**Hand-over after the site visit: automatic tray forming machine**

The buyer is an integrator who fits out packing halls. They want a machine that folds flat board blanks into trays that lock without glue. Their first customer folds by hand and can't keep up. We expect to build 20 a year.

**Trays**
- The blank is 494 x 304.5 mm, of 3 mm board, up to 120 g. The tray floor is 260 x 190.5 mm and the walls are 54 mm deep. Corner flaps tuck behind the end walls, and return panels fold over them and lock by tabs.
- Sample blanks took up to 700 N each to press into shape.
- Later trays will be 125 to 240 mm wide. Change parts are accepted.

**Output**
- 90 trays a minute, over two shifts.
- At least 5 minutes between refills of blanks.

**Site**
- Room for the machine is 2.7 m long, 2.9 m wide and 3.1 m high. The floor takes 1.4 t.
- Trays leave sideways, to either of two existing conveyors. These are 318 mm high and their ends stand 4.6 m apart.
- Supply is 240 V, three phase, 60 Hz, with 4 kW set aside, and air at 5.5 bar.
- The hall is dry, with paper dust. Machines are wiped down with damp cloths.
- Two people must be able to wheel it into place.

**Use**
- The integrator sets each machine for its site's tray. Stack positions must be repeatable from a written sheet, with hand tools.
- Guarding to ANSI B155.1. Operators refill while it runs.

**Money**
- The integrator will pay about US$150,000, so we need to build it for US$90,000.

---

**What 90 trays a minute asks**

I form two trays a cycle, so 90 trays a minute need 45 cycles. Two shifts are about 4,000 hours a year, which makes 10.8 million cycles. Reversing loads matter more than single peaks. Each cycle has 1.33 s.

One lane at 90 cycles would have 0.67 s. The forming tool travels 456 mm each way, and folding the ends takes 0.15 s, so 912 mm would have to pass in 0.52 s, a mean of 1.75 m/s. Two lanes need less than half of that. I put them 1,040 mm apart, on common drives.

**Turning a leaning blank flat**

Blanks stand on edge on three belts in each lane and lean 30 degrees against a gate. The stack is 804 mm deep, measured square to the blanks, which is 268 blanks.

A straight shuttle would need a second motion to turn the blank. I use three swinging arms, 591 mm long, which carry a common cup shaft. Belts run from fixed 70-tooth pulleys to 28-tooth pulleys on that shaft. While the arms swing 80 degrees, the cups turn 80 x 70/28 = 200 degrees the other way. The net 120 degrees lays the blank flat, with one motor.

Four 40 mm cups hold each blank inside its floor creases. At 0.6 bar of vacuum a cup holds up to 75 N (1,257 mm² x 0.06 MPa), against a blank of 1.2 N.

The drive is a 1.5 kW servo on a 50:1 hollow-shaft reducer. It gives 4.8 x 50 x 0.95 = 228 N m continuously and 665 N m at peak. My estimate of the need is 180 N m rms and 360 N m peak. The arms are 20 mm aluminium plate with lightening holes, because their inertia sets that torque. Steel hubs are both keyed and clamped to the 40 mm pivot shaft, so that reversal finds no play at the arms. The reducer's hollow shaft has only a key, which must be checked for the reversals.

**Folding with one push**

Powering every flap would take many actuators. Instead a mandrel pushes the blank down through fixed edges. Ploughs stand the corner flaps up. Rails, 52 mm lower, raise the side walls and swing the flaps in, and round bars close the end walls. Only the return panels need power, from two tuckers in each lane.

Each tucker has a 25 mm air cylinder, which gives 491 mm² x 0.55 MPa = 270 N. A 29 mm crank turns its 50 mm stroke into 119 degrees. The lever is 14.7 mm at the ends of the stroke, so the torque is 4.0 N m there and 7.8 N m in the middle.

Board rubs on acetal ploughs, rails and strips, screwed to aluminium cheeks. Spring leaves, 0.8 mm thick, hold the tray up against the mandrel while the tuckers work, and strip it off afterwards.

**Keeping two mandrels level**

A single central screw would tip when one lane runs empty: 700 N x 520 mm = 364 N m on the guides. I lift the crosshead by a 50 mm toothed belt near each end, both from one shaft driven in its middle. Three 38.1 mm hardened rods guide it.

The crosshead is aluminium bar, 120 x 20 mm. With 700 N at each lane and the belts 525 mm outside the lanes, it carries 368 N m. That is about 11 MPa at the section weakened by the middle block's screws.

A 2 kW servo through 12:1 gives 6.4 x 12 x 0.95 = 73 N m. On pulleys of 400 mm a turn this is 1,145 N, with 3,400 N at peak and 1.67 m/s. I estimate a need of 1,050 N rms and 2,060 N peak.

**Plate, bar and bought units**

Twenty a year at US$90,000 doesn't repay patterns or dies. Plates are laser cut, bars are sawn, and machining is kept to seats, slots and round pieces. The conveyor, reducers, jacks, cabinet and pulleys are bought.

Two 10 mm stainless side plates carry the lift shaft, the outer rods, the magazines' outer slides and the doors, so one plate places most of the interfaces on its side. A tube frame with separate brackets would need each bracket aligned. Where position matters under load, the plate and its aluminium bearer are reamed together for dowels.

The base is welded from 63.5 mm stainless tube with a 3 mm wall. The side rails have 5 mm, and the tie under the pick drive has 6 mm because its top wall takes the reversing torque. Stainless and anodised aluminium stand the damp cloths. Four castors are rated at 450 kg each, and floor locks hold the machine in place.

**Settings that can be written down**

Worm jacks set the height of each magazine and gate, and right-and-left-hand screws set the magazine width. Six position counters show these settings, and one 12 mm ratchet turns them all. The jacks move 1 mm a turn, which is fine to read but slow.

The gates' fingers and side guides slide in plain slots. Set against a blank, they wouldn't repeat from a sheet, so a laser marks millimetre scales along the slots of the gate bars, fingers and side guides. The marks have no depth and aren't drawn. A clamp covers each finger's slot, so there the scale runs on down the flat below it and is read at the gate bar's lower edge.

The cavity cheeks slide in slots that suit trays 109 to 269 mm wide. A mandrel comes off its ram with four screws. It relocates on two dowels, in a hole and a slot, so it fits either lane.

**Getting the tray out upright**

Each tray falls through a closed chute, 292 x 210 mm inside. Tipped trays measure 272 and 205 mm across their diagonals, so a tray that tips still has room to fall. The chute leans only 72 mm in 720 mm, which brings the tray to within 19 mm of the belt's middle.

**Wires, tubes and stopping**

The controls sit in one cabinet under the front. Vacuum tubes climb the outer arms and cross to the cup shaft near its axis. The lift servo's cable runs in clips up a side plate and across the roof.

An emergency stop cuts the magazine motors and dumps the air at once. The drives brake, then lose torque 0.3 s later.

**Assembly and service**

The order is: welded base, pick unit on its centre plate, side plates, cabinet and air, cavities, plunger, magazines and gates, beams, guards, conveyor. Each cavity is centred on its lowered mandrel before it is tightened. The pick and lift belts are open ended, so they change without drawing a shaft.

**Check against the brief**

- **90 trays a minute:** to be tested. At half their top speed the pick takes 0.89 s out and back, and the plunger 1.10 s. With the tuckers that is 2.1 s, so about 0.8 s must overlap. A timing chart must first show the arms clear of the mandrels.
- **Tray and locking:** to be tested. A return panel that hasn't locked can catch on the rising mandrel.
- **700 N a tray:** met, 1,400 N against 3,400 N peak.
- **Refill:** met, 268/45 = 6.0 minutes.
- **Widths 125 to 240 mm:** met by the cheek slots, 109 to 269 mm, with change parts. The widest trays also need a chute wider than 210 mm.
- **Room:** met by the machine as drawn, at about 2,420 x 2,634 x 2,777 mm without the conveyor, over the operator box, with the doors shut and the magazines wound right down. Missed with the platform that refilling needs, for which only 280 mm of the 2.7 m is left. If the front guards lengthen the magazines by more than that, the machine alone misses too.
- **Discharge:** the height of 318 mm is met. The inverter can reverse the belt to serve either conveyor, which is to be tested. The length is met for the brief's 4.6 m. A conveyor of 4,572 mm would measure 4,600 mm over its drive motor and leave no play between the existing conveyors. This one is 4,552 mm, or 4,580 mm over the motor, which leaves 20 mm. The gap is to be measured on site before the conveyor is ordered. The belt ends 28 mm short of the motor's outer side, so with 10 mm of play the trays have 38 mm to cross there, which is to be tested.
- **Mass:** 1,050 kg by estimate. The sum of the pieces may reach 1,200 kg, still under 1.4 t, but without the front guards. To be weighed with them, the platform and the blanks.
- **Supply:** 240 V and 5.5 bar are met, and 60 Hz by drives that rectify it. Motors of 3.75 kW and 24 V x 11 A add up to 4,014 W before losses, over the 4 kW. The draw in use is to be worked out and measured, and the buyer asked for more if it is higher.
- **Two shifts:** to be tested, after a fatigue sum for the shafts, spring leaves and welds.
- **Wheeling:** missed with the castors as drawn. On an uneven floor two diagonal castors can carry nearly all of 1,200 kg, about 600 kg each against 450 kg, even without the front guards. Castors of a higher rating must be fitted, and the push by two people tested.
- **Wiping down:** met for the stainless and anodised pieces. Some bought pieces are painted, blackened or bare steel, such as the guide rods, and need drying. If the buyer can't promise that, the blackened and bare ones must be plated or stainless.
- **Paper dust:** to be tested. The cabinet and ejectors have filters, and the rods' blocks have wipers.
- **Repeatable settings:** met, by counters for six settings and by the marked scales for the gates' fingers and side guides.
- **Guarding:** missed at the front, which is open around the magazines and gates. The emergency stop is at the far rear corner, so the operator who refills has only the disconnect. Before release, interlocked guards must enclose the magazines and gates except at the refill ends, where a second emergency stop must go. The reach from there to the arms has to be worked out, and may lengthen the magazines. So must the reach up the chutes, and the stopping time behind the doors, which don't lock.
- **Cost:** not costed; a priced parts list must be set against the US$90,000. Cut plate, sawn bar, bought units and the single pick motor serve it.

Some weak spots stay open. The lift drive has only 9 % in hand on an estimated continuous force, which must be recalculated from weighed parts before the servo is ordered. The pivot shaft winds up: with a third of the estimated 360 N m peak at each arm, the far tip trails the drive by about 5 mm. If that puts the cups out of place, the shaft must be thicker. I accept that a gate's full 335 mm takes 335 turns. The magazine belts are about 1.8 m up, so the operator needs a step. That one I don't accept, because of falls: before release it must become a platform with handrails that locks in place and rolls clear of the cabinet doors, and I have to ask the buyer for its floor. The disconnect must move out from behind it, to a place that follows from the platform's. The model doesn't have any of the changes that I call for here and in the check: it still has the disconnect on the cabinet's door, and it lacks the front guards, the second emergency stop and the platform.

design.py (build123d, millimetres) builds the pieces and their assembly, and ends with product, the parts list, where each made piece names the folder of its shop programs. Its other words: bodies: what moves as one, the first standing still; joins: how the copies of a body hold; joints: a tree, each at 0 in the pose drawn; stops: copies that meet at the end of a range; loops: pins that close a linkage; couples: gears, screws, belts and cables; cables: drawn only; order: each copy with the way it comes from, and how far; show: about six seconds of the product at work; carries: the load of its use; yearly: how many are made in a year; spec: the ratings, loads, sizes and flows of such a product; drives: what moves each axis; tools: tool points with their payload; tolerances: datums, sizes and fits that matter, by piece. Part 1 of 6:

FILE: design.py
"""Dual-lane self-locking tray former.

x runs from the magazines to the rear, y across the lanes, z up from the floor.
On the leaning front, u runs up the slope and n square to it, into the machine.
"""
import math
from collections import defaultdict
from contextlib import contextmanager

from build123d import *


X, Y, Z = Vector(1, 0, 0), Vector(0, 1, 0), Vector(0, 0, 1)
SIDES = (-1, 1)
PITCH = {4: 0.7, 5: 0.8, 6: 1, 8: 1.25, 10: 1.5, 12: 1.75, 16: 2}
CLEAR = {4: 4.5, 5: 5.5, 6: 6.6, 8: 9, 10: 11, 12: 13.5, 16: 17.5}
LEAD_IN, SHAFT_PLAY = 0.5, 0.03  # ground shafts are that much under their H7 bores
SHEET, SHEET_RADIUS, GUARD_SHEET = 3, 4, 2
EDGE_BREAK = 0.25  # brushed onto the cut edges that a hand meets, on pieces that aren't tumbled
DOWEL, DOWEL_LENGTH = 8, 40  # ISO 2338 m6, in H7 holes
CLAMP_SCREW, CLAMP_SEAT = 26.5, 10  # the M8 screws across a clamp's slit: off its axis, and off the slit

# Base
HALF, PLATE = 1143, 10
INNER = HALF - PLATE
TUBE, LOW_TUBE, WALL, TUBE_CORNER = 63.5, 38.1, 3, 5
SIDE_RAIL_WALL, SIDE_RAIL_CORNER = 5, 7  # heavy tube, which carries the rear legs out to the rear castors
CENTRE_TIE_WALL, CENTRE_TIE_CORNER = 6, 8  # heavy tube, whose top wall takes the pick reducer's reversing torque
RAIL_TOP, DECK, DEPTH, REAR, TOP = 225, 1277, 838, 1410, 2705
RAIL_BOTTOM = RAIL_TOP - TUBE
RAIL_Y, SPAN, TIE_LENGTH = HALF - TUBE / 2, 2 * (HALF - TUBE), DEPTH - 2 * TUBE
CENTRE_TIE_Y, TOP_TIE_THICK, CABINET_BAR = -20, 12, (50, 5)
FOOT_X, FOOT_BOLTS, FOOT_SIZE = (70, 830), (95, 470, 745), (50, 12)
CASTOR_Y, CASTOR_X, LOCK_Y = 1070, (32, 1300), 855
CASTOR_BOLTS, CASTOR_TOP, CASTOR_FLANGE = [(x, y) for x in (-36, 36) for y in (-36, 36)], 96, 4
CASTOR_HEIGHT, CASTOR_WHEEL, CASTOR_TRAIL, CASTOR_PAD = RAIL_BOTTOM - PLATE, 102, 32, 124
PANEL_Z, STRIP_Z, STRIP_THICK = (612, 1238), (1190, 1274), 6
UPPER_BAR_Z, LOWER_BAR_Z = (1125, 1237), (630, 742)
PANEL_MID = DEPTH / 2
STRIP_SCREWS = [(PANEL_MID + x, 1226) for x in (-190, 190)]
UPPER_SCREWS = [(PANEL_MID + x, z) for x, z in ((-305, 1176), (-190, 1166), (0, 1176), (190, 1166), (305, 1176))]
LOWER_SCREWS = [(PANEL_MID + x, z) for x, z in ((-305, 712), (-190, 727), (-190, 652), (0, 708), (190, 727), (190, 652))]
GUSSET = (127, 167)

# Side plates and the leaning front
SLOPE, NOSE_X, NOSE_Z = 30, -45, 1455
N = Vector(math.cos(math.radians(SLOPE)), 0, -math.sin(math.radians(SLOPE)))
U = Vector(math.sin(math.radians(SLOPE)), 0, math.cos(math.radians(SLOPE)))
SLOPE_LENGTH = (TOP - NOSE_Z) / U.Z
DOORWAY_N, DOORWAY_X, DOORWAY_Z, DOOR_LAP, PANE = 118, (172, 795), (1362, 2172), 14, 6
WINDOW_X, WINDOW_Z, PANE_X, PANE_Z = (1000, 1238), (1530, 2175), (958, 1278), (1500, 2195)
PANE_SCREWS, PANE_WASHER = [(x, z) for x in (977, 1259) for z in (1545, 1835, 2125)], (6.4, 18, 1.6)
RIB_X, RIB_SIZE, RIB_SCREWS = 892, (40, 20), (1420, 1800, 2200, 2600)
HINGE_X, HINGE_Z, HINGE_OUT, HINGE_GAP = 808, (1410, 1755, 2100), 14, 5
FRAME_LEAF_SCREWS, DOOR_LEAF_SCREWS = [(19, z) for z in (-15, 15)], [(-21, z) for z in (-15, 15)]
LATCH_N, LATCH_U, LATCH_SCREWS, SWITCH_N, SWITCH_SCREWS, SWITCH_THICK = 165, (330, 765), (-22, 22), 103, (-14, 14), 16
KEEPER_GAP, LATCH_THREAD = 0.3, 12
JAMB_WIDTH, JAMB_SCREW_Y, REAR_BEAM_X, REAR_BEAM_Z = 45, 1105, 1290, 2620
CLEAT, CLEAT_PITCH, CLEAT_Y = (100, 60, 20), 76, 1092
LOW_CLEAT_Z, TOP_CLEAT_X = 1341, (796, 1348)
LOW_BEAM_U, TOP_BEAM_U, TOP_BEAM_X, POST_SCREW_U = 48, 1328, 852, 1392
ROOF_X, ROOF_Y, ROOF_HEIGHT, ROOF_FLANGE, ROOF_THICK = (690, 1410), 97, 72, 64, 6
ROOF_SCREW_X, ROOF_SCREW_Y, ROOF_WEB_SCREWS = (770, 1330), 140, [(x, TOP + 44) for x in (1050, 1130, 1210)]
BAR_N, BAR_U, BAR_THICK, POST_WIDTH = (34, 74), (-42, 1435), 25, 50
BAR_MID = sum(BAR_N) / 2
BAR_SCREWS = [65 + 316 * k for k in range(5)]
FACES = ((POST_WIDTH / 2, 1), (INNER - BAR_THICK, -1))  # the two guide faces of a lane, and the way each looks
POST_FOOT_U, POST_FOOT_SCREWS, POST_SCREW_Y = (BAR_U[0], 22), (-28, 8), (-12, 12)

DOOR_BAR, SILL_Z, HEADER_Z, DOOR_BAR_SCREWS = (40, 2158, 20), 1290, 2210, (-1040, -620, -200, 200, 620, 1040)
REAR_PANEL_Z, REAR_PANEL_SCREW_Z = (HEADER_Z - DOOR_BAR[2] / 2, 2650), (2240, 2420, 2590)
REAR_PANEL_BOLTS = [(y, 2636) for y in (-750, -250, 250, 750)]
REAR_HINGE_Y, REAR_HINGE_Z, REAR_HANDLE_Z, REAR_SWITCH_Y, REAR_GAP = 1090, (1390, 2110), 1450, 85, 4
REAR_DOOR_Y, REAR_DOOR_Z = (3, REAR_HINGE_Y - HINGE_GAP), (SILL_Z + DOOR_BAR[2] / 2 + REAR_GAP, REAR_PANEL_Z[0] - REAR_GAP)
DOOR_TUBE, DOOR_TUBE_WALL, DOOR_TUBE_CORNER = 30, 1.5, 3
STILE_Y, DOOR_RAIL_Z = (28, REAR_HINGE_Y + DOOR_LEAF_SCREWS[0][0]), [z - s * DOOR_TUBE / 2 for z, s in zip(REAR_DOOR_Z, SIDES)]
REAR_PANE_SCREWS = [(y, sum(REAR_DOOR_Z) / 2) for y in STILE_Y] + [(STILE_Y[0], REAR_HINGE_Z[1])] + [(y, z) for y in (430, 760) for z in DOOR_RAIL_Z]
REAR_KEEPER_SCREWS = [(REAR_SWITCH_Y + y, z) for y in LATCH_SCREWS for z in DOOR_RAIL_Z]
REAR_HANDLE_SCREWS = [(STILE_Y[0], REAR_HANDLE_Z + z) for z in LATCH_SCREWS]
REAR_DOOR_HOLES = REAR_PANE_SCREWS + REAR_KEEPER_SCREWS + REAR_HANDLE_SCREWS + [(STILE_Y[1], height + z) for _, z in DOOR_LEAF_SCREWS for height in REAR_HINGE_Z]

# Cable clips: up the near side plate, under the top beam and under a roof angle
CLIP_BORE, CLIP_BAND, CLIP_REACH = 14, 1.5, 18
CLIP_HEIGHT = CLIP_BORE / 2 + CLIP_BAND
RISER_X, RISER_CLIP_Z, CROSSING_X, CROSSING_CLIP_Y, ROOF_CLIP_X = 862, (1620, 2030, 2440), 822, (-850, -400), (-90, 90)

MAGAZINE_JACK_U, GATE_JACK_U, SCREW_N, SCREW_OFF, JACK_WIDTH, JACK_RATIO = 5, 1406, 29, 20, 40, 2
JACK_U, JACK_SCREWS, JACK_SCREW_N = (-22, 30), (-15, 20), 66
HEX, HEX_OUT, COUNTER_DEPTH, COUNTER_PIN, COUNTER_HUB = 12, 51, 30, 24, 10
HEX_BORE = 12.3  # in worms and collars, so that the drawn bar slides through two jacks a lane apart
SHOE_N, SHOE_LENGTH, SHOE_WEB, SHOE_LIP, SHOE_PLAY = (14, 86), 60, 50, 18, 0.2
SHOE_SIDE_SCREWS, SHOE_FRONT_SCREWS, SHIM, HEX_COLLAR = [(60, u) for u in (-17, 17)], (-9, 40), 2, (24, 10)
MAGAZINE_SHOES, MAGAZINE_RANGE, GATE_U, GATE_RANGE = (150, 370), (-70, 50), 1126, (-235, 100)
STOP_HEAD = 13
STOP_SCREWS = [at + end + way * (SHOE_LENGTH + STOP_HEAD) / 2 for shoes, reach in ((MAGAZINE_SHOES, MAGAZINE_RANGE), ((GATE_U, GATE_U), GATE_RANGE))
               for at, end, way in zip(shoes, reach, SIDES)]

# Magazines
LANE, MAGAZINE_LENGTH = 520, 813
ARM_THICK, ARM_TIP, ARM_Z, SHAFT_Z = 12, -535, (1657, 1782), 1705
CARRIER_Y = [face + way * (SHOE_WEB + shim) for (face, way), shim in zip(FACES, (0, SHIM))]  # the faces that lie on the inner shoes and on the outer shoes' shims
ARM_SCREWS = ((-47, 1748), (80, 1748), (40, 1678))
ARM_END_N, ROOT_PLATE_X, ROOT_PLATE_HEEL = SHOE_N[0] - 3, -70, 1590
CROSS_X, CROSS_D, WIDTH_X = (-477, -5), 25, (-375, -100)
BED_HALF, BED_THICK, BELT_TOP, BELT_THICK, BELT_WIDTH, BELT_Y = 80, 6, 1792, 2, 25, (-55, 0, 55)
NOSE_D, TAIL_D, DRIVE_D, ROLLER_WIDTH, AXLE_D = 100, 44, 80, 156, 15
NOSE_AT = (-738, BELT_TOP - BELT_THICK - NOSE_D / 2)
TAIL_AT = (NOSE_AT[0] - NOSE_D / 2 + MAGAZINE_LENGTH - TAIL_D / 2 - 2 * BELT_THICK - 20, BELT_TOP - BELT_THICK - TAIL_D / 2)
DRIVE_AT, DRIVE_SHAFT, GEARMOTOR_SCREWS = (-10, 1624), 20, [(x, z) for x in (-34, 34) for z in (-34, 34)]
BED_DECK_X, BED_DECK_THICK, BED_DECK_SCREWS = (-680, -50), 20, (-600, -240)
BED_DECK_SCREW_DROP = 12
SKID_U, RAMP_LIP = 303, 12  # the bed plates' edges take the blanks from the belts, 4 under the belts' crown
RAMP_U, RAMP_N, RAMP_BAR_N, RAMP_BAR, RAMP_SCREWS, RAMP_SCREW_DROP = SKID_U - 1, (-116, 35), -20, 25, (-45, 45), 15
GUIDE_HALF, GUIDE_X, GUIDE_Z, GUIDE_FLANGE, GUIDE_TOE_N = 210, (-782, 56), (1758, 1853), 22, 60
BRACKET, BRACKET_BOTTOM, BRACKET_SCREWS = (60, 168, 12), 1680, (1805, 1835)
NUT_BLOCK, NUT_BLOCK_SCREWS, NUT_D, WIDTH_LEAD, WIDTH_RANGE = (45, 115, 25), (1740, 1775), 25, 4, (-115, 150)
LINK_PULLEY_D, LINK_PULLEY_SET, JOURNAL, BED_COLLAR = 36, 22, 14, 16

# Gates
GATE_BAR, GATE_SLOTS = (50, 10), ((110, 300), (380, 660), (740, 1000))
FINGER_Y, HANGER_OFF, HANGER, HANGER_END, SIDE_GUIDE_U, SIDE_GUIDE_N = (-95, 0, 95), 380, (32, 16), 650, 760, (-240, 45)
SIDE_GUIDE, PAD_N, BLANK_N, SENSOR_OFF, FINGER_CLAMP, FINGER_THICK, FINGER_REACH = (32, 8), -190, 35, 255, 20, 4, 115
SIDE_GUIDE_SLOT, SENSOR_TURN, SENSOR_SQUINT = (-165, -22), 40, 18  # the sensor looks across at the top edges of the first blanks

# Pick
PIVOT, PICK_ARM, PICK_LEAN, PICK_SWING = (308, 1437), 591, 8, 80
MAIN_SHAFT, CUP_SHAFT, PIVOT_HALF, CUP_HALF = 40, 25, 1070, 1083
PICK_ARM_WIDTH, PICK_ARM_THICK, PICK_HOLES = 100, 20, [432 - 77 * k for k in range(5)]
T10, FIXED_TEETH, CUP_TEETH, LIFT_TEETH = 10, 70, 28, 40
CENTRE_PLATE_Y = -POST_WIDTH / 2
STATIONS = ((-INNER, 1), (CENTRE_PLATE_Y, 1), (INNER, -1))  # the wall that each fixed pulley stands on, and the way it stands
STAND_OFF, STAND_X, STAND_THICK, STAND_Z, STAND_SCREWS = 84, 135, 40, (1291, 1541), (1310, 1417, 1524)
PULLEY_WIDTH, PICK_BRACKET, ARM_GAP, PICK_BELT = 32, 12, 3, 25
ARM_OFF = STAND_OFF + PICK_BRACKET + ARM_GAP
HUB_D, HUB_FLANGE, HUB_CIRCLE = 84, (128, 6), 106
HUB_SCREWS = [(HUB_CIRCLE / 2 * math.cos(math.radians(a)), HUB_CIRCLE / 2 * math.sin(math.radians(a))) for a in range(0, 360, 60)]
ARM_HUB_FLANGE, ARM_HUB_BOSS, ARM_HUB_SPIGOT, ARM_HUB_CIRCLE, ARM_HUB_CLAMPS = (PICK_ARM_WIDTH, 10), (68, 48), 56, 82, (25, 40)
ARM_HUB_SCREWS = [(ARM_HUB_CIRCLE / 2 * math.cos(math.radians(a)), ARM_HUB_CIRCLE / 2 * math.sin(math.radians(a))) for a in range(0, 360, 60)]
ARM_CLIPS = [(PICK_HOLES[k] + PICK_HOLES[k + 1]) / 2 for k in (2, 0)]
CUP_D, CUP_OFF, CUP_DOWN = 40, 70, (120, 270)  # all four lips lie inside the creases of the blank's floor
CUP_HEIGHT, STEM, STEM_ENDS, CLAMP_FRONT, STEM_SCREWS = 28, 16, (60, -285), 18, (-20, 20)
CUP_RANGE, CUP_HOLES = (40, 140), range(CUP_DOWN[0], CUP_DOWN[1] + 1, 50)  # for other blanks the clamps slide and the cups change holes
REDUCER, REDUCER_WIDTH, REDUCER_OFFSET, REDUCER_NECK = 150, 170, 32, 253
REDUCER_SCREWS = [(x, z) for x in (-53, 53) for z in (-53, 53)]
SERVO, SERVO_LENGTH, SERVO_FLANGE, SERVO_SCREWS = 115, 300, 12, [(x, y) for x in (-46, 46) for y in (-46, 46)]
PICK_RATIO, LIFT_RATIO = 50, 12

# Plunger
ROD_X, ROD_Y, ROD_D, HOLDER_Z, HOLDER_THICK, HOLDER_SCREWS = 1062, 1070, 38.1, (1357, 2645), 30, (-22, 22)
BLOCK_LENGTH, BLOCK_WIDTH, BLOCK_BASE, BLOCK_SCREWS = 229, 95, 45, [(y, z) for y in (-35, 35) for z in (-42, 42)]
CROSSHEAD, CROSSHEAD_Z, PLUNGE = (2230, 120, 20), 2280, (-500, 100)
CROSSHEAD_X = ROD_X + BLOCK_BASE
LIFT_X, LIFT_Z, LIFT_Y, LIFT_BELT, FLANGE_BOLTS, IDLER_BOLTS = 1220, (1343, 2603), 1045, 50, (-72, 72), (-40, 40)
GRIP_SCREWS, IDLER_PULLS = [(y, z) for y in (-35, 35) for z in (-40, 40)], (-22, 22)
RAM, RAM_BOTTOM, RAM_SCREW_Y = (76.2, 25.4), 1640, (-20, 20)
RAM_SCREWS, MANDREL_SCREWS = [(y, z) for y in RAM_SCREW_Y for z in (-35, 35)], [(y, z) for y in RAM_SCREW_Y for z in (1745, 1780)]
MANDREL, MANDREL_WALL, MANDREL_Z, MANDREL_ROWS = (235, 190.5, 135), 12, 1590, (35, 100)
RAM_DOWELS, MANDREL_DOWELS = (-48, 48), (1665, 1785)
DOWEL_SLIP, DOWEL_SLOT, DOWEL_SLOT_DEPTH = 8.03, 12, 16  # a mandrel slips onto either ram: a hole for the upper dowel, a slot for the lower
MANDREL_SLOT_Z, MANDREL_HOLE_Z = (z - MANDREL_Z for z in MANDREL_DOWELS)
MANDREL_TIE, MANDREL_TIE_X, MANDREL_RELIEF = 20, 50, 66  # the ends are cut away, for the return panels to swing through
SOLE_LAND, SOLE_BEVEL, SOLE_SCREWS, TAB_Y, TAB_NOTCH = 0.6, 10, (-55, 55), 45, (16, 32)
BUFFER, COLLAR, COLLAR_D = 15, 22, 76

# The tray that the fitted tooling makes, and its blank. Each side wall has two corner flaps 70 long; each end is a wall,
# a fold and a return panel 186 x 52 with two locking tabs. Cavity, blank stops, mandrel, gate fingers and chute are size parts
FORMING_AREA, BOARD, TRAY_DEPTH = (260, 190.5), 3, 54
BLANK = (FORMING_AREA[0] + 2 * (2 * TRAY_DEPTH + 3 * BOARD), FORMING_AREA[1] + 2 * (TRAY_DEPTH + BOARD))
BOARD_PLAY, BLANK_PLAY = 0.5, 2

# Cavities. From the top: ploughs stand the corner flaps upright, the open tuckers lift the end walls half way, rails raise the side walls
CAVITY_X, CAVITY_TOP = 1094, 1376
CAVITY_HALF, PLOUGH, FORMING_RAIL, WEAR_STRIP = FORMING_AREA[1] / 2 + BOARD + BOARD_PLAY, (80, 50, 25), (256, 50, 12), (30, 83, 6)
CHEEK_Y, CHEEK_THICK, CHEEK_HALF, CHEEK_BOTTOM = CAVITY_HALF + WEAR_STRIP[2], 12, 229, 1172
CHEEK_TOP, PLOUGH_FACE, RAIL_SEAT = CAVITY_TOP - PLOUGH[2], FORMING_AREA[0] / 2 + BOARD + BOARD_PLAY, 1312
PLOUGH_X, CHEEK_RANGE = PLOUGH_FACE + PLOUGH[0] / 2, (70, 150)  # the cheeks slide in slots, for trays 110 to 270 wide
BEARER_X, BEARER, BEARER_SCREWS, BEARER_DOWELS, CAVITY_BAR, CAVITY_BAR_SCREWS = (842, 1350), (50, 25), (1005, 1105), (RIB_X, 1268), 20, (13, 37)
CAVITY_BAR_Z, CHEEK_SCREWS, BRIDGE_SCREWS = (DECK + BEARER[1], 1372), (1314, 1338), (-20, 20)
RAIL_SCREWS, PLOUGH_SCREWS, WEAR_X, WEAR_SCREWS, STRIPPER_SCREWS = (-100, 100), (-20, 20), (-72, 72), (1282, 1243), ((-20, 1298), (20, 1298))
TUCK_X, TUCK_Z, TUCK_SHAFT, TUCK_FLAT, TUCK_THICK, TUCK_WIDTH, TUCK_SCREWS = 150, 1297, 16, 5, 2, 140, (-45, 45)
TUCK_LEVEL = TUCK_Z - 2 * BOARD - TRAY_DEPTH  # the mandrel's sole while the tuckers close
STRIPPER_TIP, EJECT_LEVEL = TUCK_LEVEL - BOARD - 0.5, TUCK_LEVEL - TRAY_DEPTH - 14
FORMER_D, FORMER_Z = 25, TUCK_Z - 27
FORMER_X = FORMING_AREA[0] / 2 + BOARD + BOARD_PLAY + FORMER_D / 2
CRANK, CRANK_THICK, STROKE, CYLINDER_LENGTH, EYE, EYE_PIN, TAIL_PIN = 29, 12, 50, 200, 16, 10, 8
CRANK_ANGLE = math.degrees(math.asin(STROKE / 2 / CRANK))
CRANK_Y = CHEEK_Y + CHEEK_THICK + 2
CYLINDER_AT, EYE_BLOCK_SCREWS = (-TUCK_X + STROKE / 2 + CYLINDER_LENGTH, TUCK_Z - CRANK * math.cos(math.radians(CRANK_ANGLE))), (-20, 20)
CHUTE_BAR, CHUTE_X, CHUTE_Z = 20, 150, 1188
BLANK_GUIDE_OFF, BLANK_STOP_SCREWS = BLANK[1] / 2 + BLANK_PLAY, [(y, 1350) for y in (-30, 30)]
BLANK_GUIDE_HOLES, BLANK_GUIDE_SCREW, BLANK_GUIDE_SLOT = range(120, 241, 30), 180, (20, 50)

# A pan and two nip guards shut the forming station from below, and the trays leave through two closed chutes
PAN_Z, PAN_HALF, PAN_OPENING, PAN_MID = 1166, 720, 144, (DEPTH + REAR) / 2
PAN_SCREW_Y, PAN_EAR, GROMMET_Y, GROMMET_Z, GROMMET_HOLE = (-700, -240, 240, 700), 1120, 680, 1207, 32
NIP_GUARD_DROP, NIP_GUARD_SCREWS, NIP_GUARD_LAP = 26, (-165, 0, 165), 30
CHUTE, CHUTE_SHEET = (292, 210), 1.2  # wider each way than the tray's diagonal
CHUTE_DROP, CHUTE_SHIFT, CHUTE_NECK = 720, 72, 10  # it leans so little that the tray drifts onto the belt without turning over
CHUTE_FLANGE, CHUTE_SCREWS = 168, [(x, y) for x in (-100, 100) for y in (-156, 156)]

# Cabinet, air and operator station
CABINET_X, CABINET_HALF, CABINET_Z, CABINET_WALL, CABINET_DOOR = (-100, 220), 609.5, (628, 1238), 2, 20
CABINET_BAR_Z, CABINET_BOLT_Y = (692, 1180), (-560, 560)
VENT, VENT_AT, DISCONNECT_AT, DISCONNECT_SCREWS, HANDLE_AT = 150, ((-458, 1095), (470, 775)), (-135, 1060), (-29, 29), (-35, 905)
BACK_PLATE_X, BACK_PLATE, BACK_PLATE_STUDS = 196, (1060, 540, 4), [(y, z) for y in (-510, 510) for z in (683, 1183)]
DIN_Y, DIN_Z, DIN_SCREWS = (-120, 480), (790, 1075), (-110, 470)
SERVO_DRIVE_Y, SERVO_DRIVE_Z, SERVO_DRIVE_SCREWS, INVERTER_AT, INVERTER_SCREWS = (-430, -330), 990, (-135, 135), (-215, 1030), (-82, 82)
FILTER_AT, FILTER_SCREWS, DUCT_Z = (-330, 740), (-110, 110), 932
RESISTOR_AT, RESISTOR, RESISTOR_SCREWS = Vector(CABINET_X[1], 220, 1000), (380, 100, 100), [(y, z) for y in (-150, 150) for z in (-64, 64)]
NEAR_ENTRY_X, REAR_ENTRY_Y, ENTRY_Z, ENTRY_CUT_OUT, ENTRY_SCREWS, ENTRY_THICK = 160, 565, 960, (54, 240), (-140, 140), 12
INLET_AT, INLET_SCREWS, EARTH_AT = Vector(140, 545, CABINET_Z[0]), [(x, y) for x in (-30, 30) for y in (-30, 30)], [(100, y) for y in (340, 400)]
DOOR_EARTH_AT, FRAME_EARTH_AT, EARTH_BOSS, EARTH_THREAD, EARTH_WASHER = (545, 700), (330, 1136), 6, 14, (6.4, 11, 0.7)
LUG_THICK, LUG_LENGTH, LUG_BARREL = 1, 22, 6
GLAND_AT, GLAND_THREAD, GLAND_BORE = Vector(-15, -CABINET_HALF, 1198), (20, 1.5, 10), 9  # M20 x 1.5, for the conveyor motor's screened cable
ENTRY_HOLES = [(x, z) for x in (16, -16) for z in range(-105, 106, 30)]
AIR_Y, AIR_PLATE, AIR_BOLT_Y = 860, (360, 560, 6), (-150, 150)
REGULATOR_Z, EJECTOR_OFF, EJECTOR_Z, AIR_SCREWS, AIR_FLANGE = 1000, 95, 750, (-45, 45), 4  # the ejector leaves room under the filter's bowl
STATION_Y, STATION_Z, STATION_DEPTH, STATION_SCREWS = (1112, 1440), (1560, 1850), 150, [(1123, z) for z in (1610, 1705, 1800)]
STATION_LID_SCREWS, STATION_BACKER = [(y, z) for y in (-150, 150) for z in (-131, 131)], (160, 280, 6)
SCREEN_Z, SCREEN_SCREWS, BUTTON_Z, BUTTON_Y = 40, [(y, z) for y in (-104, 104) for z in (-55, 55)], -90, (-105, -35, 35, 105)
RATCHET_AT, RATCHET_THICK, RATCHET_GRIP, PEG, PEG_LENGTH = (1375, 2598), 14, 42, 6, 30
CABINET_SWING, SIDE_DOOR_SWING, REAR_DOOR_SWING = {-1: 183, 1: 187}, 85, {-1: 176, 1: 100}

# Discharge conveyor
CONVEYOR_X, CONVEYOR_NEAR, CONVEYOR_LENGTH, CONVEYOR_WIDTH, CONVEYOR_TOP = 1185, -2215, 4552, 305, 318  # 4580 over its motor, in a gap of 4600
CONVEYOR_PULLEY, CONVEYOR_BELT, CONVEYOR_FRAME = 36, 2, 46
CONVEYOR_AXIS = CONVEYOR_TOP - CONVEYOR_BELT - CONVEYOR_PULLEY / 2
CONVEYOR_ENDS = (CONVEYOR_NEAR + 20, CONVEYOR_NEAR + CONVEYOR_LENGTH - 20)
CONVEYOR_SIDE, CONVEYOR_MOTOR_DROP, CONVEYOR_SPROCKET = CONVEYOR_WIDTH / 2 + 8, 100, 40
STAND_Y, RAIL_POST_Y, RAIL_Z = (-1735, 2145), (-1810, -965, 70, 1050, 1955), (380, 424)
SIDE_SCREW_Z, TAIL_SCREWS, STAND_SCREW_Y, CLAMP_SCREW_Y = 298, [(60, 8), (105, 8)], (-20, 20), (-15, 15)
RAIL_RANGE = (-50, 15)


def slope(n, u, y=0):
    """A point of the leaning front."""
    return Vector(NOSE_X, y, NOSE_Z) + N * n + U * u


def on_slope(n, u):
    """The same as (x, z)."""
    return slope(n, u).X, slope(n, u).Z


def slope_at_z(n, z):
    return on_slope(n, (z - NOSE_Z - n * N.Z) / U.Z)


def slope_at_x(n, x):
    return on_slope(n, (x - NOSE_X - n * N.X) / U.X)


def pulley_d(teeth):
    """Outside diameter of a T10 pulley, DIN 7721."""
    return round(teeth * T10 / math.pi - 1.85, 1)


ARM_WAY = Vector(math.sin(math.radians(PICK_LEAN)), 0, math.cos(math.radians(PICK_LEAN)))
CUP_AXIS = Vector(PIVOT[0], 0, PIVOT[1]) + ARM_WAY * PICK_ARM
LIFT_R = pulley_d(LIFT_TEETH) / 2

# The hand adjustments are drawn run open. For the fitted tooling they are wound to these places, the gate fingers are
# lowered 23 in their slots to lap the blank by 8, the hanger bars are slid in as far as the guides, and the conveyor's rail is let down.
CUPS_U = (CUP_AXIS - slope(0, 0)).dot(U) - sum(CUP_DOWN) / 2
JOB_MAGAZINE, JOB_GATE, JOB_WIDTH = round(CUPS_U - BLANK[0] / 2 - SKID_U), GATE_RANGE[0], round(BLANK[1] / 2 + BOARD_PLAY - GUIDE_HALF)
JOB_RAIL = CONVEYOR_TOP + 15 - RAIL_Z[0]


# ---------------------------------------------------------------- features that many pieces share

CUT, LOW = Mode.SUBTRACT, (Align.CENTER, Align.CENTER, Align.MIN)


def box(x, y, z, mode=Mode.ADD):
    """A block between pairs of limits; a single number is a width about zero."""
    spans = [sorted(v) if isinstance(v, (tuple, list)) else (-v / 2, v / 2) for v in (x, y, z)]
    with Locations(tuple((a + b) / 2 for a, b in spans)):
        Box(*(b - a for a, b in spans), mode=mode)


def boss(d, start, length, way=Z, mode=Mode.ADD):
    with Locations(Plane(start, z_dir=way)):
        Cylinder(d / 2, length, align=LOW, mode=mode)


def holes(d, points, way=Z, depth=None):
    """Holes from these points along way, right through if no depth is given."""
    with Locations(*(Plane(Vector(p) - way * (0 if depth else 300), z_dir=way) for p in points)):
        Cylinder(d / 2, depth or 600, align=LOW, mode=CUT)


def blind_threads(size, points, way, depth):
    """Tapped holes, drilled three pitches deeper."""
    holes(size, points, way, depth)
    holes(size - PITCH[size], points, way, depth + 3 * PITCH[size])


def countersunk(size, points, way):
    """Seats for ISO 10642 heads."""
    holes(CLEAR[size], points, way)
    with Locations(*(Plane(Vector(p), z_dir=way) for p in points)):
        Cone(1.13 * size, 0, 1.13 * size, align=LOW, mode=CUT)


def seats(d, points, way, depth):
    """H7 holes from these points along way, each with a lead-in at its mouth."""
    holes(d, points, way, depth)
    with Locations(*(Plane(Vector(p), z_dir=way) for p in points)):
        Cone(d / 2 + LEAD_IN, d / 2, LEAD_IN, align=LOW, mode=CUT)


def plate_seats(d, points, thickness, way=Z):
    """The same right through, with a lead-in at both faces."""
    seats(d, points, way, thickness)
    seats(d, [Vector(p) + way * thickness for p in points], -way, thickness)


def break_edges(piece, size):
    """Chamfers the square cut edges of the piece being built; with 0 it stays as laser or saw leave it."""
    if size:
        normals = defaultdict(list)
        for face in piece.faces():
            for edge in face.edges():
                normals[edge].append(face.normal_at(edge @ 0.5))
        chamfer([edge for edge, pair in normals.items() if len(pair) == 2 and abs(pair[0].dot(pair[1])) < 0.9], size)


def keyseats(d, key, places, way=X):
    """DIN 6885 seats in a shaft along z. key: width, height, length."""
    with BuildSketch(mode=Mode.PRIVATE) as seat:
        SlotOverall(key[2], key[0])
    for z in places:
        extrude(Plane(way * key_floor(d, key) + Z * z, x_dir=Z, z_dir=way) * seat.sketch, amount=key[1], mode=CUT)


def key_floor(d, key):
    return d / 2 - {12: 5, 8: 4, 6: 3.5}[key[0]]


def keyed_bore(d, key, z):
    """A seat with its DIN 6885 keyway toward +x."""
    plate_seats(d, [(0, 0, z[0])], z[1] - z[0])
    box((0, keyway_top(d, key)), key[0], z, CUT)


def keyway_top(d, key):
    return key_floor(d, key) + key[1] + 0.3


def clamp_slit(outside, z, heights):
    """A slit toward -x, and the seats of the screws that draw it shut."""
    box((-outside, 0), 2, z, CUT)
    for d, start, way in ((8, 0, -Y), (CLEAR[8], 0, Y), (CLEAR[12], CLAMP_SEAT, Y)):
        holes(d, [(-CLAMP_SCREW, start, at) for at in heights], way, outside)


def turned(profile):
    """The solid that this outline of (radius, z) gives about z."""
    add(Solid.revolve(Face(Wire.make_polygon([(r, 0, z) for r, z in profile])), 360, Axis.Z))


def hexagon(across, height, start=0):
    with BuildSketch(Plane.XY.offset(start), mode=Mode.PRIVATE) as outline:
        RegularPolygon(across / 2, 6, major_radius=False)
    return Solid.extrude(outline.sketch.face(), Z * height)


def bent_section(path, thickness, radius=SHEET_RADIUS):
    """The section of a bent sheet whose middle runs along this path."""
    with BuildSketch(mode=Mode.PRIVATE) as section:
        with BuildLine():
            FilletPolyline(*path, radius=radius + thickness / 2)
        trace(line_width=thickness)
    return section.sketch


def belt_section(wheels, thickness):
    """A belt round wheels (x, y, radius), listed anticlockwise."""
    def outline(grow):
        turns = []
        for (x0, y0, r0), (x1, y1, r1) in zip(wheels, wheels[1:] + wheels[:1]):
            turns.append(math.atan2(y1 - y0, x1 - x0) - math.acos((r0 - r1) / math.hypot(x1 - x0, y1 - y0)))
        on = lambda k, a: Vector(wheels[k][0] + (wheels[k][2] + grow) * math.cos(a), wheels[k][1] + (wheels[k][2] + grow) * math.sin(a))
        edges = []
        for k, leave in enumerate(turns):
            meet = turns[k - 1]
            edges.append(Edge.make_three_point_arc(on(k, meet), on(k, meet + (leave - meet) % math.tau / 2), on(k, leave)))
            edges.append(Edge.make_line(on(k, leave), on((k + 1) % len(wheels), leave)))
        return Wire(edges)
    return Face(outline(thickness), [outline(0)])


def tooth_gaps(teeth, z):
    """The grooves of a T10 pulley."""
    with PolarLocations(pulley_d(teeth) / 2, teeth):
        with Locations((0, 0, sum(z) / 2)):
            Box(5.2, 5, z[1] - z[0], mode=CUT)


BIG_KEY, REDUCER_KEY, CUP_KEY, DRIVE_KEY = (12, 8, 56), (12, 8, 125), (8, 7, 20), (6, 6, 40)


# ---------------------------------------------------------------- base

def tube(width, height, length, wall=WALL, corner=TUBE_CORNER):
    """Stock tube along z."""
    with BuildSketch(mode=Mode.PRIVATE) as section:
        RectangleRounded(width, height, corner)
        RectangleRounded(width - 2 * wall, height - 2 * wall, corner - wall, mode=CUT)
    extrude(section.sketch, amount=length)


def make_side_rail():
    with BuildPart() as rail:
        tube(TUBE, TUBE, REAR - 2 * SHEET, SIDE_RAIL_WALL, SIDE_RAIL_CORNER)
    return rail.part


def make_rail_cap():
    with BuildPart() as cap:
        with BuildSketch():
            RectangleRounded(TUBE, TUBE, SIDE_RAIL_CORNER)
        extrude(amount=SHEET)
    return cap.part


def make_cross_rail():
    with BuildPart() as rail:
        tube(TUBE, TUBE, SPAN)
    return rail.part


def make_lower_tie():
    with BuildPart() as tie:
        tube(TUBE, TUBE, TIE_LENGTH)
    return tie.part


def make_leg():
    with BuildPart() as leg:
        tube(TUBE, TUBE, DECK - RAIL_TOP)
    return leg.part


def make_top_rail():
    with BuildPart() as rail:
        tube(TUBE, LOW_TUBE, SPAN)
        holes(5, [(TUBE / 2, 0, SPAN / 2 + y) for y in PAN_SCREW_Y], -X, WALL)  # for the floor pan
    return rail.part


def make_centre_tie():  # under the centre plate
    with BuildPart() as tie:
        tube(TUBE, LOW_TUBE, TIE_LENGTH, CENTRE_TIE_WALL, CENTRE_TIE_CORNER)
    return tie.part


def make_top_tie():
    with BuildPart() as tie:
        box(TUBE, (-TOP_TIE_THICK, 0), (0, TIE_LENGTH))
        holes(10, [(0, 0, x - TUBE) for x in FOOT_BOLTS], Y)
    return tie.part


def make_cabinet_bar():
    (leg, wall), length = CABINET_BAR, 2 * (INNER - SHEET)
    with BuildPart() as bar:
        with BuildSketch():
            Polygon((0, 0), (leg, 0), (leg, wall), (wall, wall), (wall, leg), (0, leg), align=None)
        extrude(amount=length)
        across = [*CABINET_BOLT_Y, *(s * AIR_Y + y for s in SIDES for y in AIR_BOLT_Y)]
        holes(CLEAR[8], [(0, leg / 2, length / 2 + y) for y in across], X)
    return bar.part


def panel_bar(heights, screws, edge):
    with BuildPart() as bar:
        with BuildSketch():
            with Locations((PANEL_MID, sum(heights) / 2)):
                Rectangle(TIE_LENGTH, heights[1] - heights[0])
        extrude(amount=PLATE)
        break_edges(bar, edge)
        holes(8, screws)
    return bar.part


def make_upper_panel_bar(edge=EDGE_BREAK):
    with BuildPart() as bar:
        add(panel_bar(UPPER_BAR_Z, UPPER_SCREWS + STRIP_SCREWS, edge))
        holes(6, [FRAME_EARTH_AT])
    return bar.part


def make_lower_panel_bar(edge=EDGE_BREAK):
    return panel_bar(LOWER_BAR_Z, LOWER_SCREWS, edge)


def make_gusset():
    with BuildPart() as gusset:
        with BuildSketch():
            Polygon((0, 0), (0, -GUSSET[1]), (12, -GUSSET[1]), (GUSSET[0], -12), (GUSSET[0], 0), align=None)
        extrude(amount=PLATE)
    return gusset.part


def make_front_castor_plate(edge=EDGE_BREAK):
    apart = CASTOR_Y - LOCK_Y
    with BuildPart() as plate:
        with BuildSketch():
            RectangleRounded(CASTOR_PAD, apart + CASTOR_PAD, 8)
        extrude(amount=PLATE)
        break_edges(plate, edge)
        holes(8, [(x, y + s * apart / 2) for x, y in CASTOR_BOLTS for s in SIDES])
    return plate.part


def make_rear_castor_plate():
    with BuildPart() as plate:
        with BuildSketch():
            RectangleRounded(CASTOR_PAD, CASTOR_PAD, 8)
        extrude(amount=PLATE)
        holes(8, CASTOR_BOLTS)
    return plate.part


def make_castor():  # it swivels and its wheel rolls, but both are drawn fixed
    axle = CASTOR_WHEEL / 2 - CASTOR_HEIGHT
    with BuildPart() as fork:
        with BuildSketch():
            RectangleRounded(CASTOR_TOP, CASTOR_TOP, 10)
        extrude(amount=-CASTOR_FLANGE)
        holes(CLEAR[8], CASTOR_BOLTS)
        boss(68, (0, 0, -CASTOR_FLANGE), 26, -Z)
        with BuildSketch(Plane.XZ):
            Polygon((-32, -26), (32, -26), (CASTOR_TRAIL + 16, axle - 12), (CASTOR_TRAIL - 14, axle - 12), align=None)
        extrude(amount=25, both=True)
        box(200, 42, (-34, -200), CUT)
        boss(12, (CASTOR_TRAIL, -27, axle), 54, Y)
    return fork.part


def make_castor_wheel():
    with BuildPart() as wheel:
        Cylinder(CASTOR_WHEEL / 2, 38)
        fillet(wheel.edges().filter_by(GeomType.CIRCLE), 7)
        boss(30, (0, 0, -21), 42)
        holes(12, [(0, 0)])
    return wheel.part


def make_floor_lock():  # its pedal lifts the pad, but it is drawn fixed, set down
    with BuildPart() as lock:
        with BuildSketch():
            RectangleRounded(CASTOR_TOP, CASTOR_TOP, 10)
        extrude(amount=-CASTOR_FLANGE)
        holes(CLEAR[8], CASTOR_BOLTS)
        floor = -CASTOR_HEIGHT
        turned([(0, -CASTOR_FLANGE), (24, -CASTOR_FLANGE), (24, -70), (17, -70), (17, floor + 34), (30, floor + 22), (56, floor + 14), (56, floor), (0, floor)])
        for s in SIDES:  # pedal links and tread
            box((-85, 20), (s * 22, s * 27), (-84, -60))
        box((-105, -70), 76, (-64, -58))
        boss(10, (0, -33, -66), 66, Y)
    return lock.part


def make_end_panel(edge=EDGE_BREAK):
    with BuildPart() as panel:
        with BuildSketch():
            with Locations((PANEL_MID, sum(PANEL_Z) / 2)):
                RectangleRounded(TIE_LENGTH - 12, PANEL_Z[1] - PANEL_Z[0], 4)
        extrude(amount=SHEET)
        break_edges(panel, edge)
        holes(CLEAR[8], UPPER_SCREWS + LOWER_SCREWS + STRIP_SCREWS)
    return panel.part


def make_panel_strip(edge=EDGE_BREAK):
    with BuildPart() as strip:
        with BuildSketch():
            with Locations((PANEL_MID, sum(STRIP_Z) / 2)):
                RectangleRounded(TIE_LENGTH - 18, STRIP_Z[1] - STRIP_Z[0], 4)
        extrude(amount=STRIP_THICK)
        break_edges(strip, edge)
        holes(CLEAR[8], STRIP_SCREWS)
    return strip.part


def make_centre_plate():
    clear_of_shoes = SHOE_N[1] + 4
    with BuildPart() as plate:
        with BuildSketch():
            Polygon((TUBE + 6, DECK), (PIVOT[0] + 130, DECK), (PIVOT[0] + 90, STAND_Z[1]), slope_at_z(clear_of_shoes, STAND_Z[1]),
                    on_slope(clear_of_shoes, POST_FOOT_U[0] - 10), (TUBE + 6, DECK + 40), align=None)
            with Locations(PIVOT):
                Circle(33, mode=CUT)
        extrude(amount=PLATE)
        holes(CLEAR[10], [(STAND_X, z) for z in STAND_SCREWS] + [(PIVOT[0] + x, PIVOT[1] + z) for x, z in REDUCER_SCREWS])
    return plate.part


def make_post_foot():
    with BuildPart() as foot:
        box((0, POST_WIDTH), POST_FOOT_U, POST_WIDTH)
        blind_threads(8, [(0, u, 0) for u in POST_FOOT_SCREWS], X, 22)
    return foot.part


# ---------------------------------------------------------------- side frames, beams and guards

def doorway(grow, rear):
    """The outline of the side opening, or of the door that laps it."""
    n, front, bottom, top = DOORWAY_N - grow, DOORWAY_X[0] - grow, DOORWAY_Z[0] - grow, DOORWAY_Z[1] + grow
    with BuildSketch(mode=Mode.PRIVATE) as outline:
        Polygon((front, bottom), (rear, bottom), (rear, top), slope_at_z(n, top), slope_at_x(n, front), align=None)
        fillet(outline.vertices(), 25)
    return outline.sketch


def make_side_plate(edge=EDGE_BREAK):
    with BuildPart() as plate:
        with BuildSketch():
            Polygon((NOSE_X, DECK), (REAR, DECK), (REAR, TOP), on_slope(0, SLOPE_LENGTH), (NOSE_X, NOSE_Z), align=None)
            add(doorway(0, DOORWAY_X[1]), mode=CUT)
            with Locations((sum(WINDOW_X) / 2, sum(WINDOW_Z) / 2)):
                RectangleRounded(WINDOW_X[1] - WINDOW_X[0], WINDOW_Z[1] - WINDOW_Z[0], 25, mode=CUT)
            with Locations(*((LIFT_X + x, LIFT_Z[0]) for x in IDLER_BOLTS)):  # the idler slides down to tension its belt
                SlotCenterToCenter(40, CLEAR[10], rotation=90, mode=CUT)
            with Locations((LIFT_X, LIFT_Z[1])):
                Circle(26, mode=CUT)
        extrude(amount=PLATE)
        break_edges(plate, edge)
        holes(CLEAR[12], [(LIFT_X + x, LIFT_Z[1]) for x in FLANGE_BOLTS])
        holes(CLEAR[10], [(STAND_X, z) for z in STAND_SCREWS])
        holes(CLEAR[8], [on_slope(BAR_MID, u) for u in BAR_SCREWS] + [(RIB_X, z) for z in RIB_SCREWS])
        holes(CLEAR[8], [(ROD_X + x, z) for x in HOLDER_SCREWS for z in HOLDER_Z] + [(x, DECK + BEARER[1] / 2) for x in BEARER_SCREWS])
        holes(CLEAR[16], [on_slope(BAR_MID, u) for u in (MAGAZINE_JACK_U, GATE_JACK_U)])
        holes(6.2, [(x, z + COUNTER_PIN) for x, z in (on_slope(BAR_MID, u) for u in (MAGAZINE_JACK_U, GATE_JACK_U))])
        holes(6, PANE_SCREWS)
        holes(5, [(HINGE_X + x, height + z) for x, z in FRAME_LEAF_SCREWS for height in HINGE_Z] + [RATCHET_AT])
        holes(4, [on_slope(SWITCH_N, at + u) for at in LATCH_U for u in SWITCH_SCREWS] + [(RISER_X + CLIP_REACH, z) for z in RISER_CLIP_Z])
        plate_seats(DOWEL, [(x, DECK + BEARER[1] / 2) for x in BEARER_DOWELS], PLATE)
    return plate.part


def make_plate_foot():
    with BuildPart() as foot:
        box(FOOT_X, (0, FOOT_SIZE[0]), FOOT_SIZE[1])
        holes(CLEAR[12], [(x, INNER - RAIL_Y) for x in FOOT_BOLTS])  # room for the welded base to stray
    return foot.part


def make_cleat():
    with BuildPart() as cleat:
        box(CLEAT[0], (0, CLEAT[1]), (0, CLEAT[2]))
        holes(8, [(s * CLEAT_PITCH / 2, INNER - CLEAT_Y) for s in SIDES])
    return cleat.part


def make_jamb():
    with BuildPart() as jamb:
        box((INNER - JAMB_WIDTH, INNER), (DECK, REAR_BEAM_Z - 2), (0, PLATE))
        holes(5, [(REAR_HINGE_Y + y, height + z) for y, z in FRAME_LEAF_SCREWS for height in REAR_HINGE_Z] + [(JAMB_SCREW_Y, z) for z in (SILL_Z, *REAR_PANEL_SCREW_Z)])
        holes(6, STATION_SCREWS)
    return jamb.part


def make_rib(edge=EDGE_BREAK):
    with BuildPart() as rib:
        box(RIB_SIZE[0], (DECK, TOP), (0, RIB_SIZE[1]))
        break_edges(rib, edge)
        blind_threads(8, [(0, z, 0) for z in RIB_SCREWS], Z, 12)
    return rib.part


def make_lower_beam(edge=EDGE_BREAK):
    mid = SHEET / 2
    with BuildPart() as beam:
        section = bent_section([(20, DECK + mid), (NOSE_X + mid, DECK + mid), slope_at_x(mid, NOSE_X + mid), on_slope(mid, LOW_BEAM_U)], SHEET)
        extrude(section, amount=INNER - 1, both=True)
        break_edges(beam, edge)
        holes(CLEAR[8], [(NOSE_X, LOW_CLEAT_Z + k * CLEAT_PITCH / 2, s * CLEAT_Y) for k in SIDES for s in SIDES], X, 2 * SHEET)
    return beam.part


def beam_holes(cleat_x, roof_x):
    holes(CLEAR[8], [(cleat_x + k * CLEAT_PITCH / 2, TOP, s * CLEAT_Y) for k in SIDES for s in SIDES] + [(roof_x, TOP, s * ROOF_SCREW_Y) for s in SIDES], -Y, 2 * SHEET)


def make_top_beam(edge=EDGE_BREAK):
    mid = SHEET / 2
    with BuildPart() as beam:
        section = bent_section([on_slope(mid, TOP_BEAM_U), slope_at_z(mid, TOP - mid), (TOP_BEAM_X, TOP - mid)], SHEET)
        extrude(section, amount=INNER - 1, both=True)
        break_edges(beam, edge)
        beam_holes(TOP_CLEAT_X[0], ROOF_SCREW_X[0])
        holes(CLEAR[6], [(*on_slope(0, POST_SCREW_U), y) for y in POST_SCREW_Y], Vector(N.X, N.Z), 2 * SHEET)
        holes(CLEAR[4], [(CROSSING_X - CLIP_REACH, TOP, -y) for y in CROSSING_CLIP_Y], -Y, 2 * SHEET)
    return beam.part


def make_rear_beam(edge=EDGE_BREAK):
    mid = SHEET / 2
    with BuildPart() as beam:
        section = bent_section([(REAR_BEAM_X, TOP - mid), (REAR - mid, TOP - mid), (REAR - mid, REAR_BEAM_Z)], SHEET)
        extrude(section, amount=INNER - 1, both=True)
        break_edges(beam, edge)
        beam_holes(TOP_CLEAT_X[1], ROOF_SCREW_X[1])
        holes(CLEAR[5], [(REAR, z, y) for y, z in REAR_PANEL_BOLTS], -X, 2 * SHEET)
    return beam.part


def make_roof_angle(edge=EDGE_BREAK):
    mid, half, middle = ROOF_THICK / 2, (ROOF_X[1] - ROOF_X[0]) / 2, sum(ROOF_X) / 2
    with BuildPart() as angle:
        extrude(bent_section([(mid, ROOF_HEIGHT), (mid, mid), (ROOF_FLANGE, mid)], ROOF_THICK, 9), amount=half, both=True)
        with BuildSketch(Plane.YZ):
            for s in SIDES:
                Polygon((20, s * half), (ROOF_HEIGHT, s * half), (ROOF_HEIGHT, s * (half - 40)), align=None)
        extrude(amount=ROOF_THICK, mode=CUT)
        break_edges(angle, edge)
        holes(CLEAR[8], [(ROOF_SCREW_Y - ROOF_Y, 0, x - middle) for x in ROOF_SCREW_X], Y)
        holes(4, [(ROOF_SCREW_Y - ROOF_Y, 0, x) for x in ROOF_CLIP_X], Y)
        holes(CLEAR[8], [(0, z - TOP, at) for z, at in {(z, s * (x - middle)) for x, z in ROOF_WEB_SCREWS for s in SIDES}], X, 2 * ROOF_THICK)
    return angle.part


def jack_and_stop_holes():
    holes(6, [(JACK_SCREW_N, at + way * u) for at, way in ((MAGAZINE_JACK_U, 1), (GATE_JACK_U, -1)) for u in JACK_SCREWS])
    holes(8, [(BAR_MID, u) for u in STOP_SCREWS])


def make_slope_bar():
    with BuildPart() as bar:
        box(BAR_N, BAR_U, (0, BAR_THICK))
        holes(8, [(BAR_MID, u) for u in BAR_SCREWS])
        holes(CLEAR[16], [(BAR_MID, u) for u in (MAGAZINE_JACK_U, GATE_JACK_U)])
        jack_and_stop_holes()
    return bar.part

def make_centre_post():
    with BuildPart() as post:
        box(BAR_N, BAR_U, POST_WIDTH)
        jack_and_stop_holes()
        holes(CLEAR[8], [(BAR_MID, u, 0) for u in POST_FOOT_SCREWS], X)
        blind_threads(6, [(BAR_N[0], POST_SCREW_U, y) for y in POST_SCREW_Y], X, 18)
    return post.part


def make_post_packer():
    with BuildPart() as packer:
        box(30, POST_WIDTH - 2, (0, BAR_N[0] - SHEET))
        holes(CLEAR[6], [(0, y) for y in POST_SCREW_Y])
    return packer.part


def make_window():
    with BuildPart() as pane:
        with BuildSketch():
            with Locations((sum(PANE_X) / 2, sum(PANE_Z) / 2)):
                RectangleRounded(PANE_X[1] - PANE_X[0], PANE_Z[1] - PANE_Z[0], 35)
        extrude(amount=PANE)
        holes(7.5, PANE_SCREWS)
    return pane.part


def make_pane_washer():
    return make_ring(*PANE_WASHER)


def make_side_door():
    with BuildPart() as door:
        extrude(doorway(DOOR_LAP, HINGE_X - HINGE_GAP), amount=PANE)
        holes(CLEAR[5], [(HINGE_X + x, height + z) for x, z in DOOR_LEAF_SCREWS for height in HINGE_Z])
        holes(CLEAR[5], [on_slope(LATCH_N + n, u) for n in LATCH_SCREWS for u in LATCH_U])
    return door.part


def make_rear_door():  # its holes leave the pane room to swell on its frame
    with BuildPart() as door:
        with BuildSketch():
            with Locations((sum(REAR_DOOR_Y) / 2, sum(REAR_DOOR_Z) / 2)):
                RectangleRounded(REAR_DOOR_Y[1] - REAR_DOOR_Y[0], REAR_DOOR_Z[1] - REAR_DOOR_Z[0], 5)
        extrude(amount=PANE)
        holes(7, REAR_DOOR_HOLES)
    return door.part


def door_tube(length, screws):
    with BuildPart() as member:
        tube(DOOR_TUBE, DOOR_TUBE, length, DOOR_TUBE_WALL, DOOR_TUBE_CORNER)
        holes(CLEAR[5], [(0, 0, at) for at in screws], X)
    return member.part


def door_stile(at):
    return door_tube(REAR_DOOR_Z[1] - REAR_DOOR_Z[0], [z - REAR_DOOR_Z[0] for y, z in REAR_DOOR_HOLES if y == at])


def make_latch_stile():
    return door_stile(STILE_Y[0])


def make_hinge_stile():
    return door_stile(STILE_Y[1])


def make_door_rail():
    return door_tube(STILE_Y[1] - STILE_Y[0] - DOOR_TUBE, [y - STILE_Y[0] - DOOR_TUBE / 2 for y, z in REAR_DOOR_HOLES if z == DOOR_RAIL_Z[0]])


def make_door_bar():  # the sill and the header of the rear doors
    with BuildPart() as bar:
        box((-DOOR_BAR[0], 0), *DOOR_BAR[1:])
        blind_threads(5, [(0, y, 0) for y in DOOR_BAR_SCREWS], -X, 14)
        blind_threads(4, [(-DOOR_BAR[0], s * REAR_SWITCH_Y + y, 0) for s in SIDES for y in SWITCH_SCREWS], X, 12)
    return bar.part


REAR_PANEL_SCREWS = [(s * JAMB_SCREW_Y, z) for s in SIDES for z in REAR_PANEL_SCREW_Z]


def make_rear_panel(edge=EDGE_BREAK):
    with BuildPart() as panel:
        with BuildSketch():
            with Locations((0, sum(REAR_PANEL_Z) / 2)):
                RectangleRounded(2 * (INNER - 2), REAR_PANEL_Z[1] - REAR_PANEL_Z[0], 5)
        extrude(amount=GUARD_SHEET)
        break_edges(panel, edge)
        holes(CLEAR[6], [(y, HEADER_Z) for y in DOOR_BAR_SCREWS])  # for M5, with room for the header's row of threads to stray
        holes(CLEAR[6], REAR_PANEL_SCREWS + REAR_PANEL_BOLTS)
    return panel.part


def make_frame_leaf():
    with BuildPart() as leaf:
        box((8, 30), (-HINGE_OUT, -4), 50)
        for s in SIDES:
            boss(14, (0, 0, s * 10), 15, Z * s)
            box((0, 10), (-9, 0), (s * 10, s * 25))
        boss(6, (0, 0, -12), 24)
        holes(CLEAR[5], [(x, 0, z) for x, z in FRAME_LEAF_SCREWS], Y)
    return leaf.part


def make_door_leaf():
    with BuildPart() as leaf:
        box((-31, -10), (PANE - HINGE_OUT, -1), 50)
        box((-12, 0), (-6, -1), 19.6)
        Cylinder(7, 19.6)
        holes(6.1, [(0, 0)])
        holes(CLEAR[5], [(x, 0, z) for x, z in DOOR_LEAF_SCREWS], Y)
    return leaf.part


def make_door_handle():
    with BuildPart() as handle:
        with BuildSketch():
            RectangleRounded(88, 46, 6)
        extrude(amount=18)
        chamfer(handle.faces().sort_by(Axis.Z)[-1].edges(), 3)
        box((8, 38), 30, (13, 18), CUT)  # finger grip
        holes(5, [(x, 0, 0) for x in LATCH_SCREWS], Z, LATCH_THREAD)
    return handle.part


KEEPER_FLOOR, REAR_KEEPER_THICK = SHEET - KEEPER_GAP, DOOR_BAR[0] - DOOR_TUBE - KEEPER_GAP


def make_side_keeper():  # it stands behind the handle and reaches through the frame to the magnet
    with BuildPart() as block:
        box((-42, 32), 30, (0, PLATE - KEEPER_GAP))
        holes(CLEAR[5], [(x, 0) for x in LATCH_SCREWS])
        holes(11, [(x, 0, KEEPER_FLOOR) for x in LATCH_SCREWS], Z, PLATE)
    return block.part


def make_rear_keeper():
    with BuildPart() as block:
        box(64, 24, (0, REAR_KEEPER_THICK))
        holes(5, [(x, 0) for x in LATCH_SCREWS])
    return block.part


def make_door_catch():
    with BuildPart() as catch:
        box((-10, 52), 44, (0, SWITCH_THICK))
        holes(CLEAR[4], [(0, u) for u in SWITCH_SCREWS])
    return catch.part


def make_door_switch():
    with BuildPart() as switch:
        add(make_door_catch())
        boss(10, (30, 22, 8), 10, Y)  # M12 plug
    return switch.part


def make_ratchet():
    with BuildPart() as ratchet:
        with BuildSketch():
            Circle(24)
            Polygon((-9, 0), (9, 0), (8, -330), (-8, -330), align=None)
        extrude(amount=RATCHET_THICK / 2, both=True)
        boss(RATCHET_GRIP, (0, -500, 0), 175, Y)
        add(hexagon(HEX, RATCHET_THICK, -RATCHET_THICK / 2).rotate(Axis.Z, 30), mode=CUT)
    return ratchet.part


def make_cable_clip():  # DIN 3016; the cable runs along y
    with BuildPart() as clip:
        box((0, CLIP_REACH + 7), 12, (0, CLIP_BAND))
        boss(2 * CLIP_HEIGHT - 0.2, (0, -6, CLIP_HEIGHT), 12, Y)
        holes(CLIP_BORE, [(0, 0, CLIP_HEIGHT)], Y)
        holes(CLEAR[4], [(CLIP_REACH, 0)])
    return clip.part


# ---------------------------------------------------------------- height adjustments

WORM_D, WHEEL_D, SCREW_OFFSET = 20, 28, BAR_MID - SCREW_N


def make_jack():  # the origin is on the worm, x along n, y toward the screw
    with BuildPart() as case:
        box((SHOE_N[0] - BAR_MID, BAR_N[1] - BAR_MID), JACK_U, JACK_WIDTH)
        holes(18.1, [(0, 0)])
        holes(WORM_D + 0.4, [(0, 0, -12.1)], Z, 24.2)
        holes(WHEEL_D + 0.4, [(-SCREW_OFFSET, -10.1, 0)], Y, 20.2)
        holes(16.1, [(-SCREW_OFFSET, 0, 0)], Y, JACK_U[1])
        holes(CLEAR[6], [(JACK_SCREW_N - BAR_MID, u) for u in JACK_SCREWS])
    return case.part


def make_jack_worm():
    with BuildPart() as worm:
        Cylinder(9, JACK_WIDTH - 1)
        Cylinder(WORM_D / 2, 24)
        with BuildSketch():
            RegularPolygon(HEX_BORE / 2, 6, major_radius=False)
        extrude(amount=JACK_WIDTH, both=True, mode=CUT)
    return worm.part


MAGAZINE_SCREW, GATE_SCREW = 240, 518


def jack_screw(length):
    with BuildPart() as screw:
        turned([(0, -10), (WHEEL_D / 2, -10), (WHEEL_D / 2, 10), (8, 10), (8, length - 1), (7, length), (0, length)])
    return screw.part


def make_magazine_screw():
    return jack_screw(MAGAZINE_SCREW)


def make_gate_screw():
    return jack_screw(GATE_SCREW)


def make_shoe():  # z leaves the guide face; the jack's screw runs in its thread
    with BuildPart() as shoe:
        box(SHOE_N, SHOE_LENGTH, (-SHOE_LIP, SHOE_WEB))
        box((BAR_N[0] - SHOE_PLAY, BAR_N[1] + SHOE_PLAY), SHOE_LENGTH, (-SHOE_LIP, SHOE_PLAY), CUT)
        holes(16, [(SCREW_N, 0, SCREW_OFF)], Y)
        blind_threads(8, [(n, u, SHOE_WEB) for n, u in SHOE_SIDE_SCREWS], -Z, 26)
        holes(6, [(SHOE_N[0], 0, SHOE_FRONT_SCREWS[0])], X, BAR_N[0] - SHOE_N[0])
        blind_threads(6, [(SHOE_N[0], 0, SHOE_FRONT_SCREWS[1])], X, 18)
    return shoe.part


def make_shoe_shim():  # picked 0 to 4 thick, to suit the width that the welded frame comes out at
    with BuildPart() as shim:
        with BuildSketch():
            with Locations((SHOE_SIDE_SCREWS[0][0], 0)):
                RectangleRounded(48, SHOE_LENGTH, 3)
        extrude(amount=SHIM)
        holes(CLEAR[8], SHOE_SIDE_SCREWS)
    return shim.part


def make_adjusting_shaft():
    with BuildPart() as shaft:
        with BuildSketch():
            RegularPolygon(HEX / 2, 6, major_radius=False)
        extrude(amount=HALF + HEX_OUT - FACES[0][0] - 1)
    return shaft.part
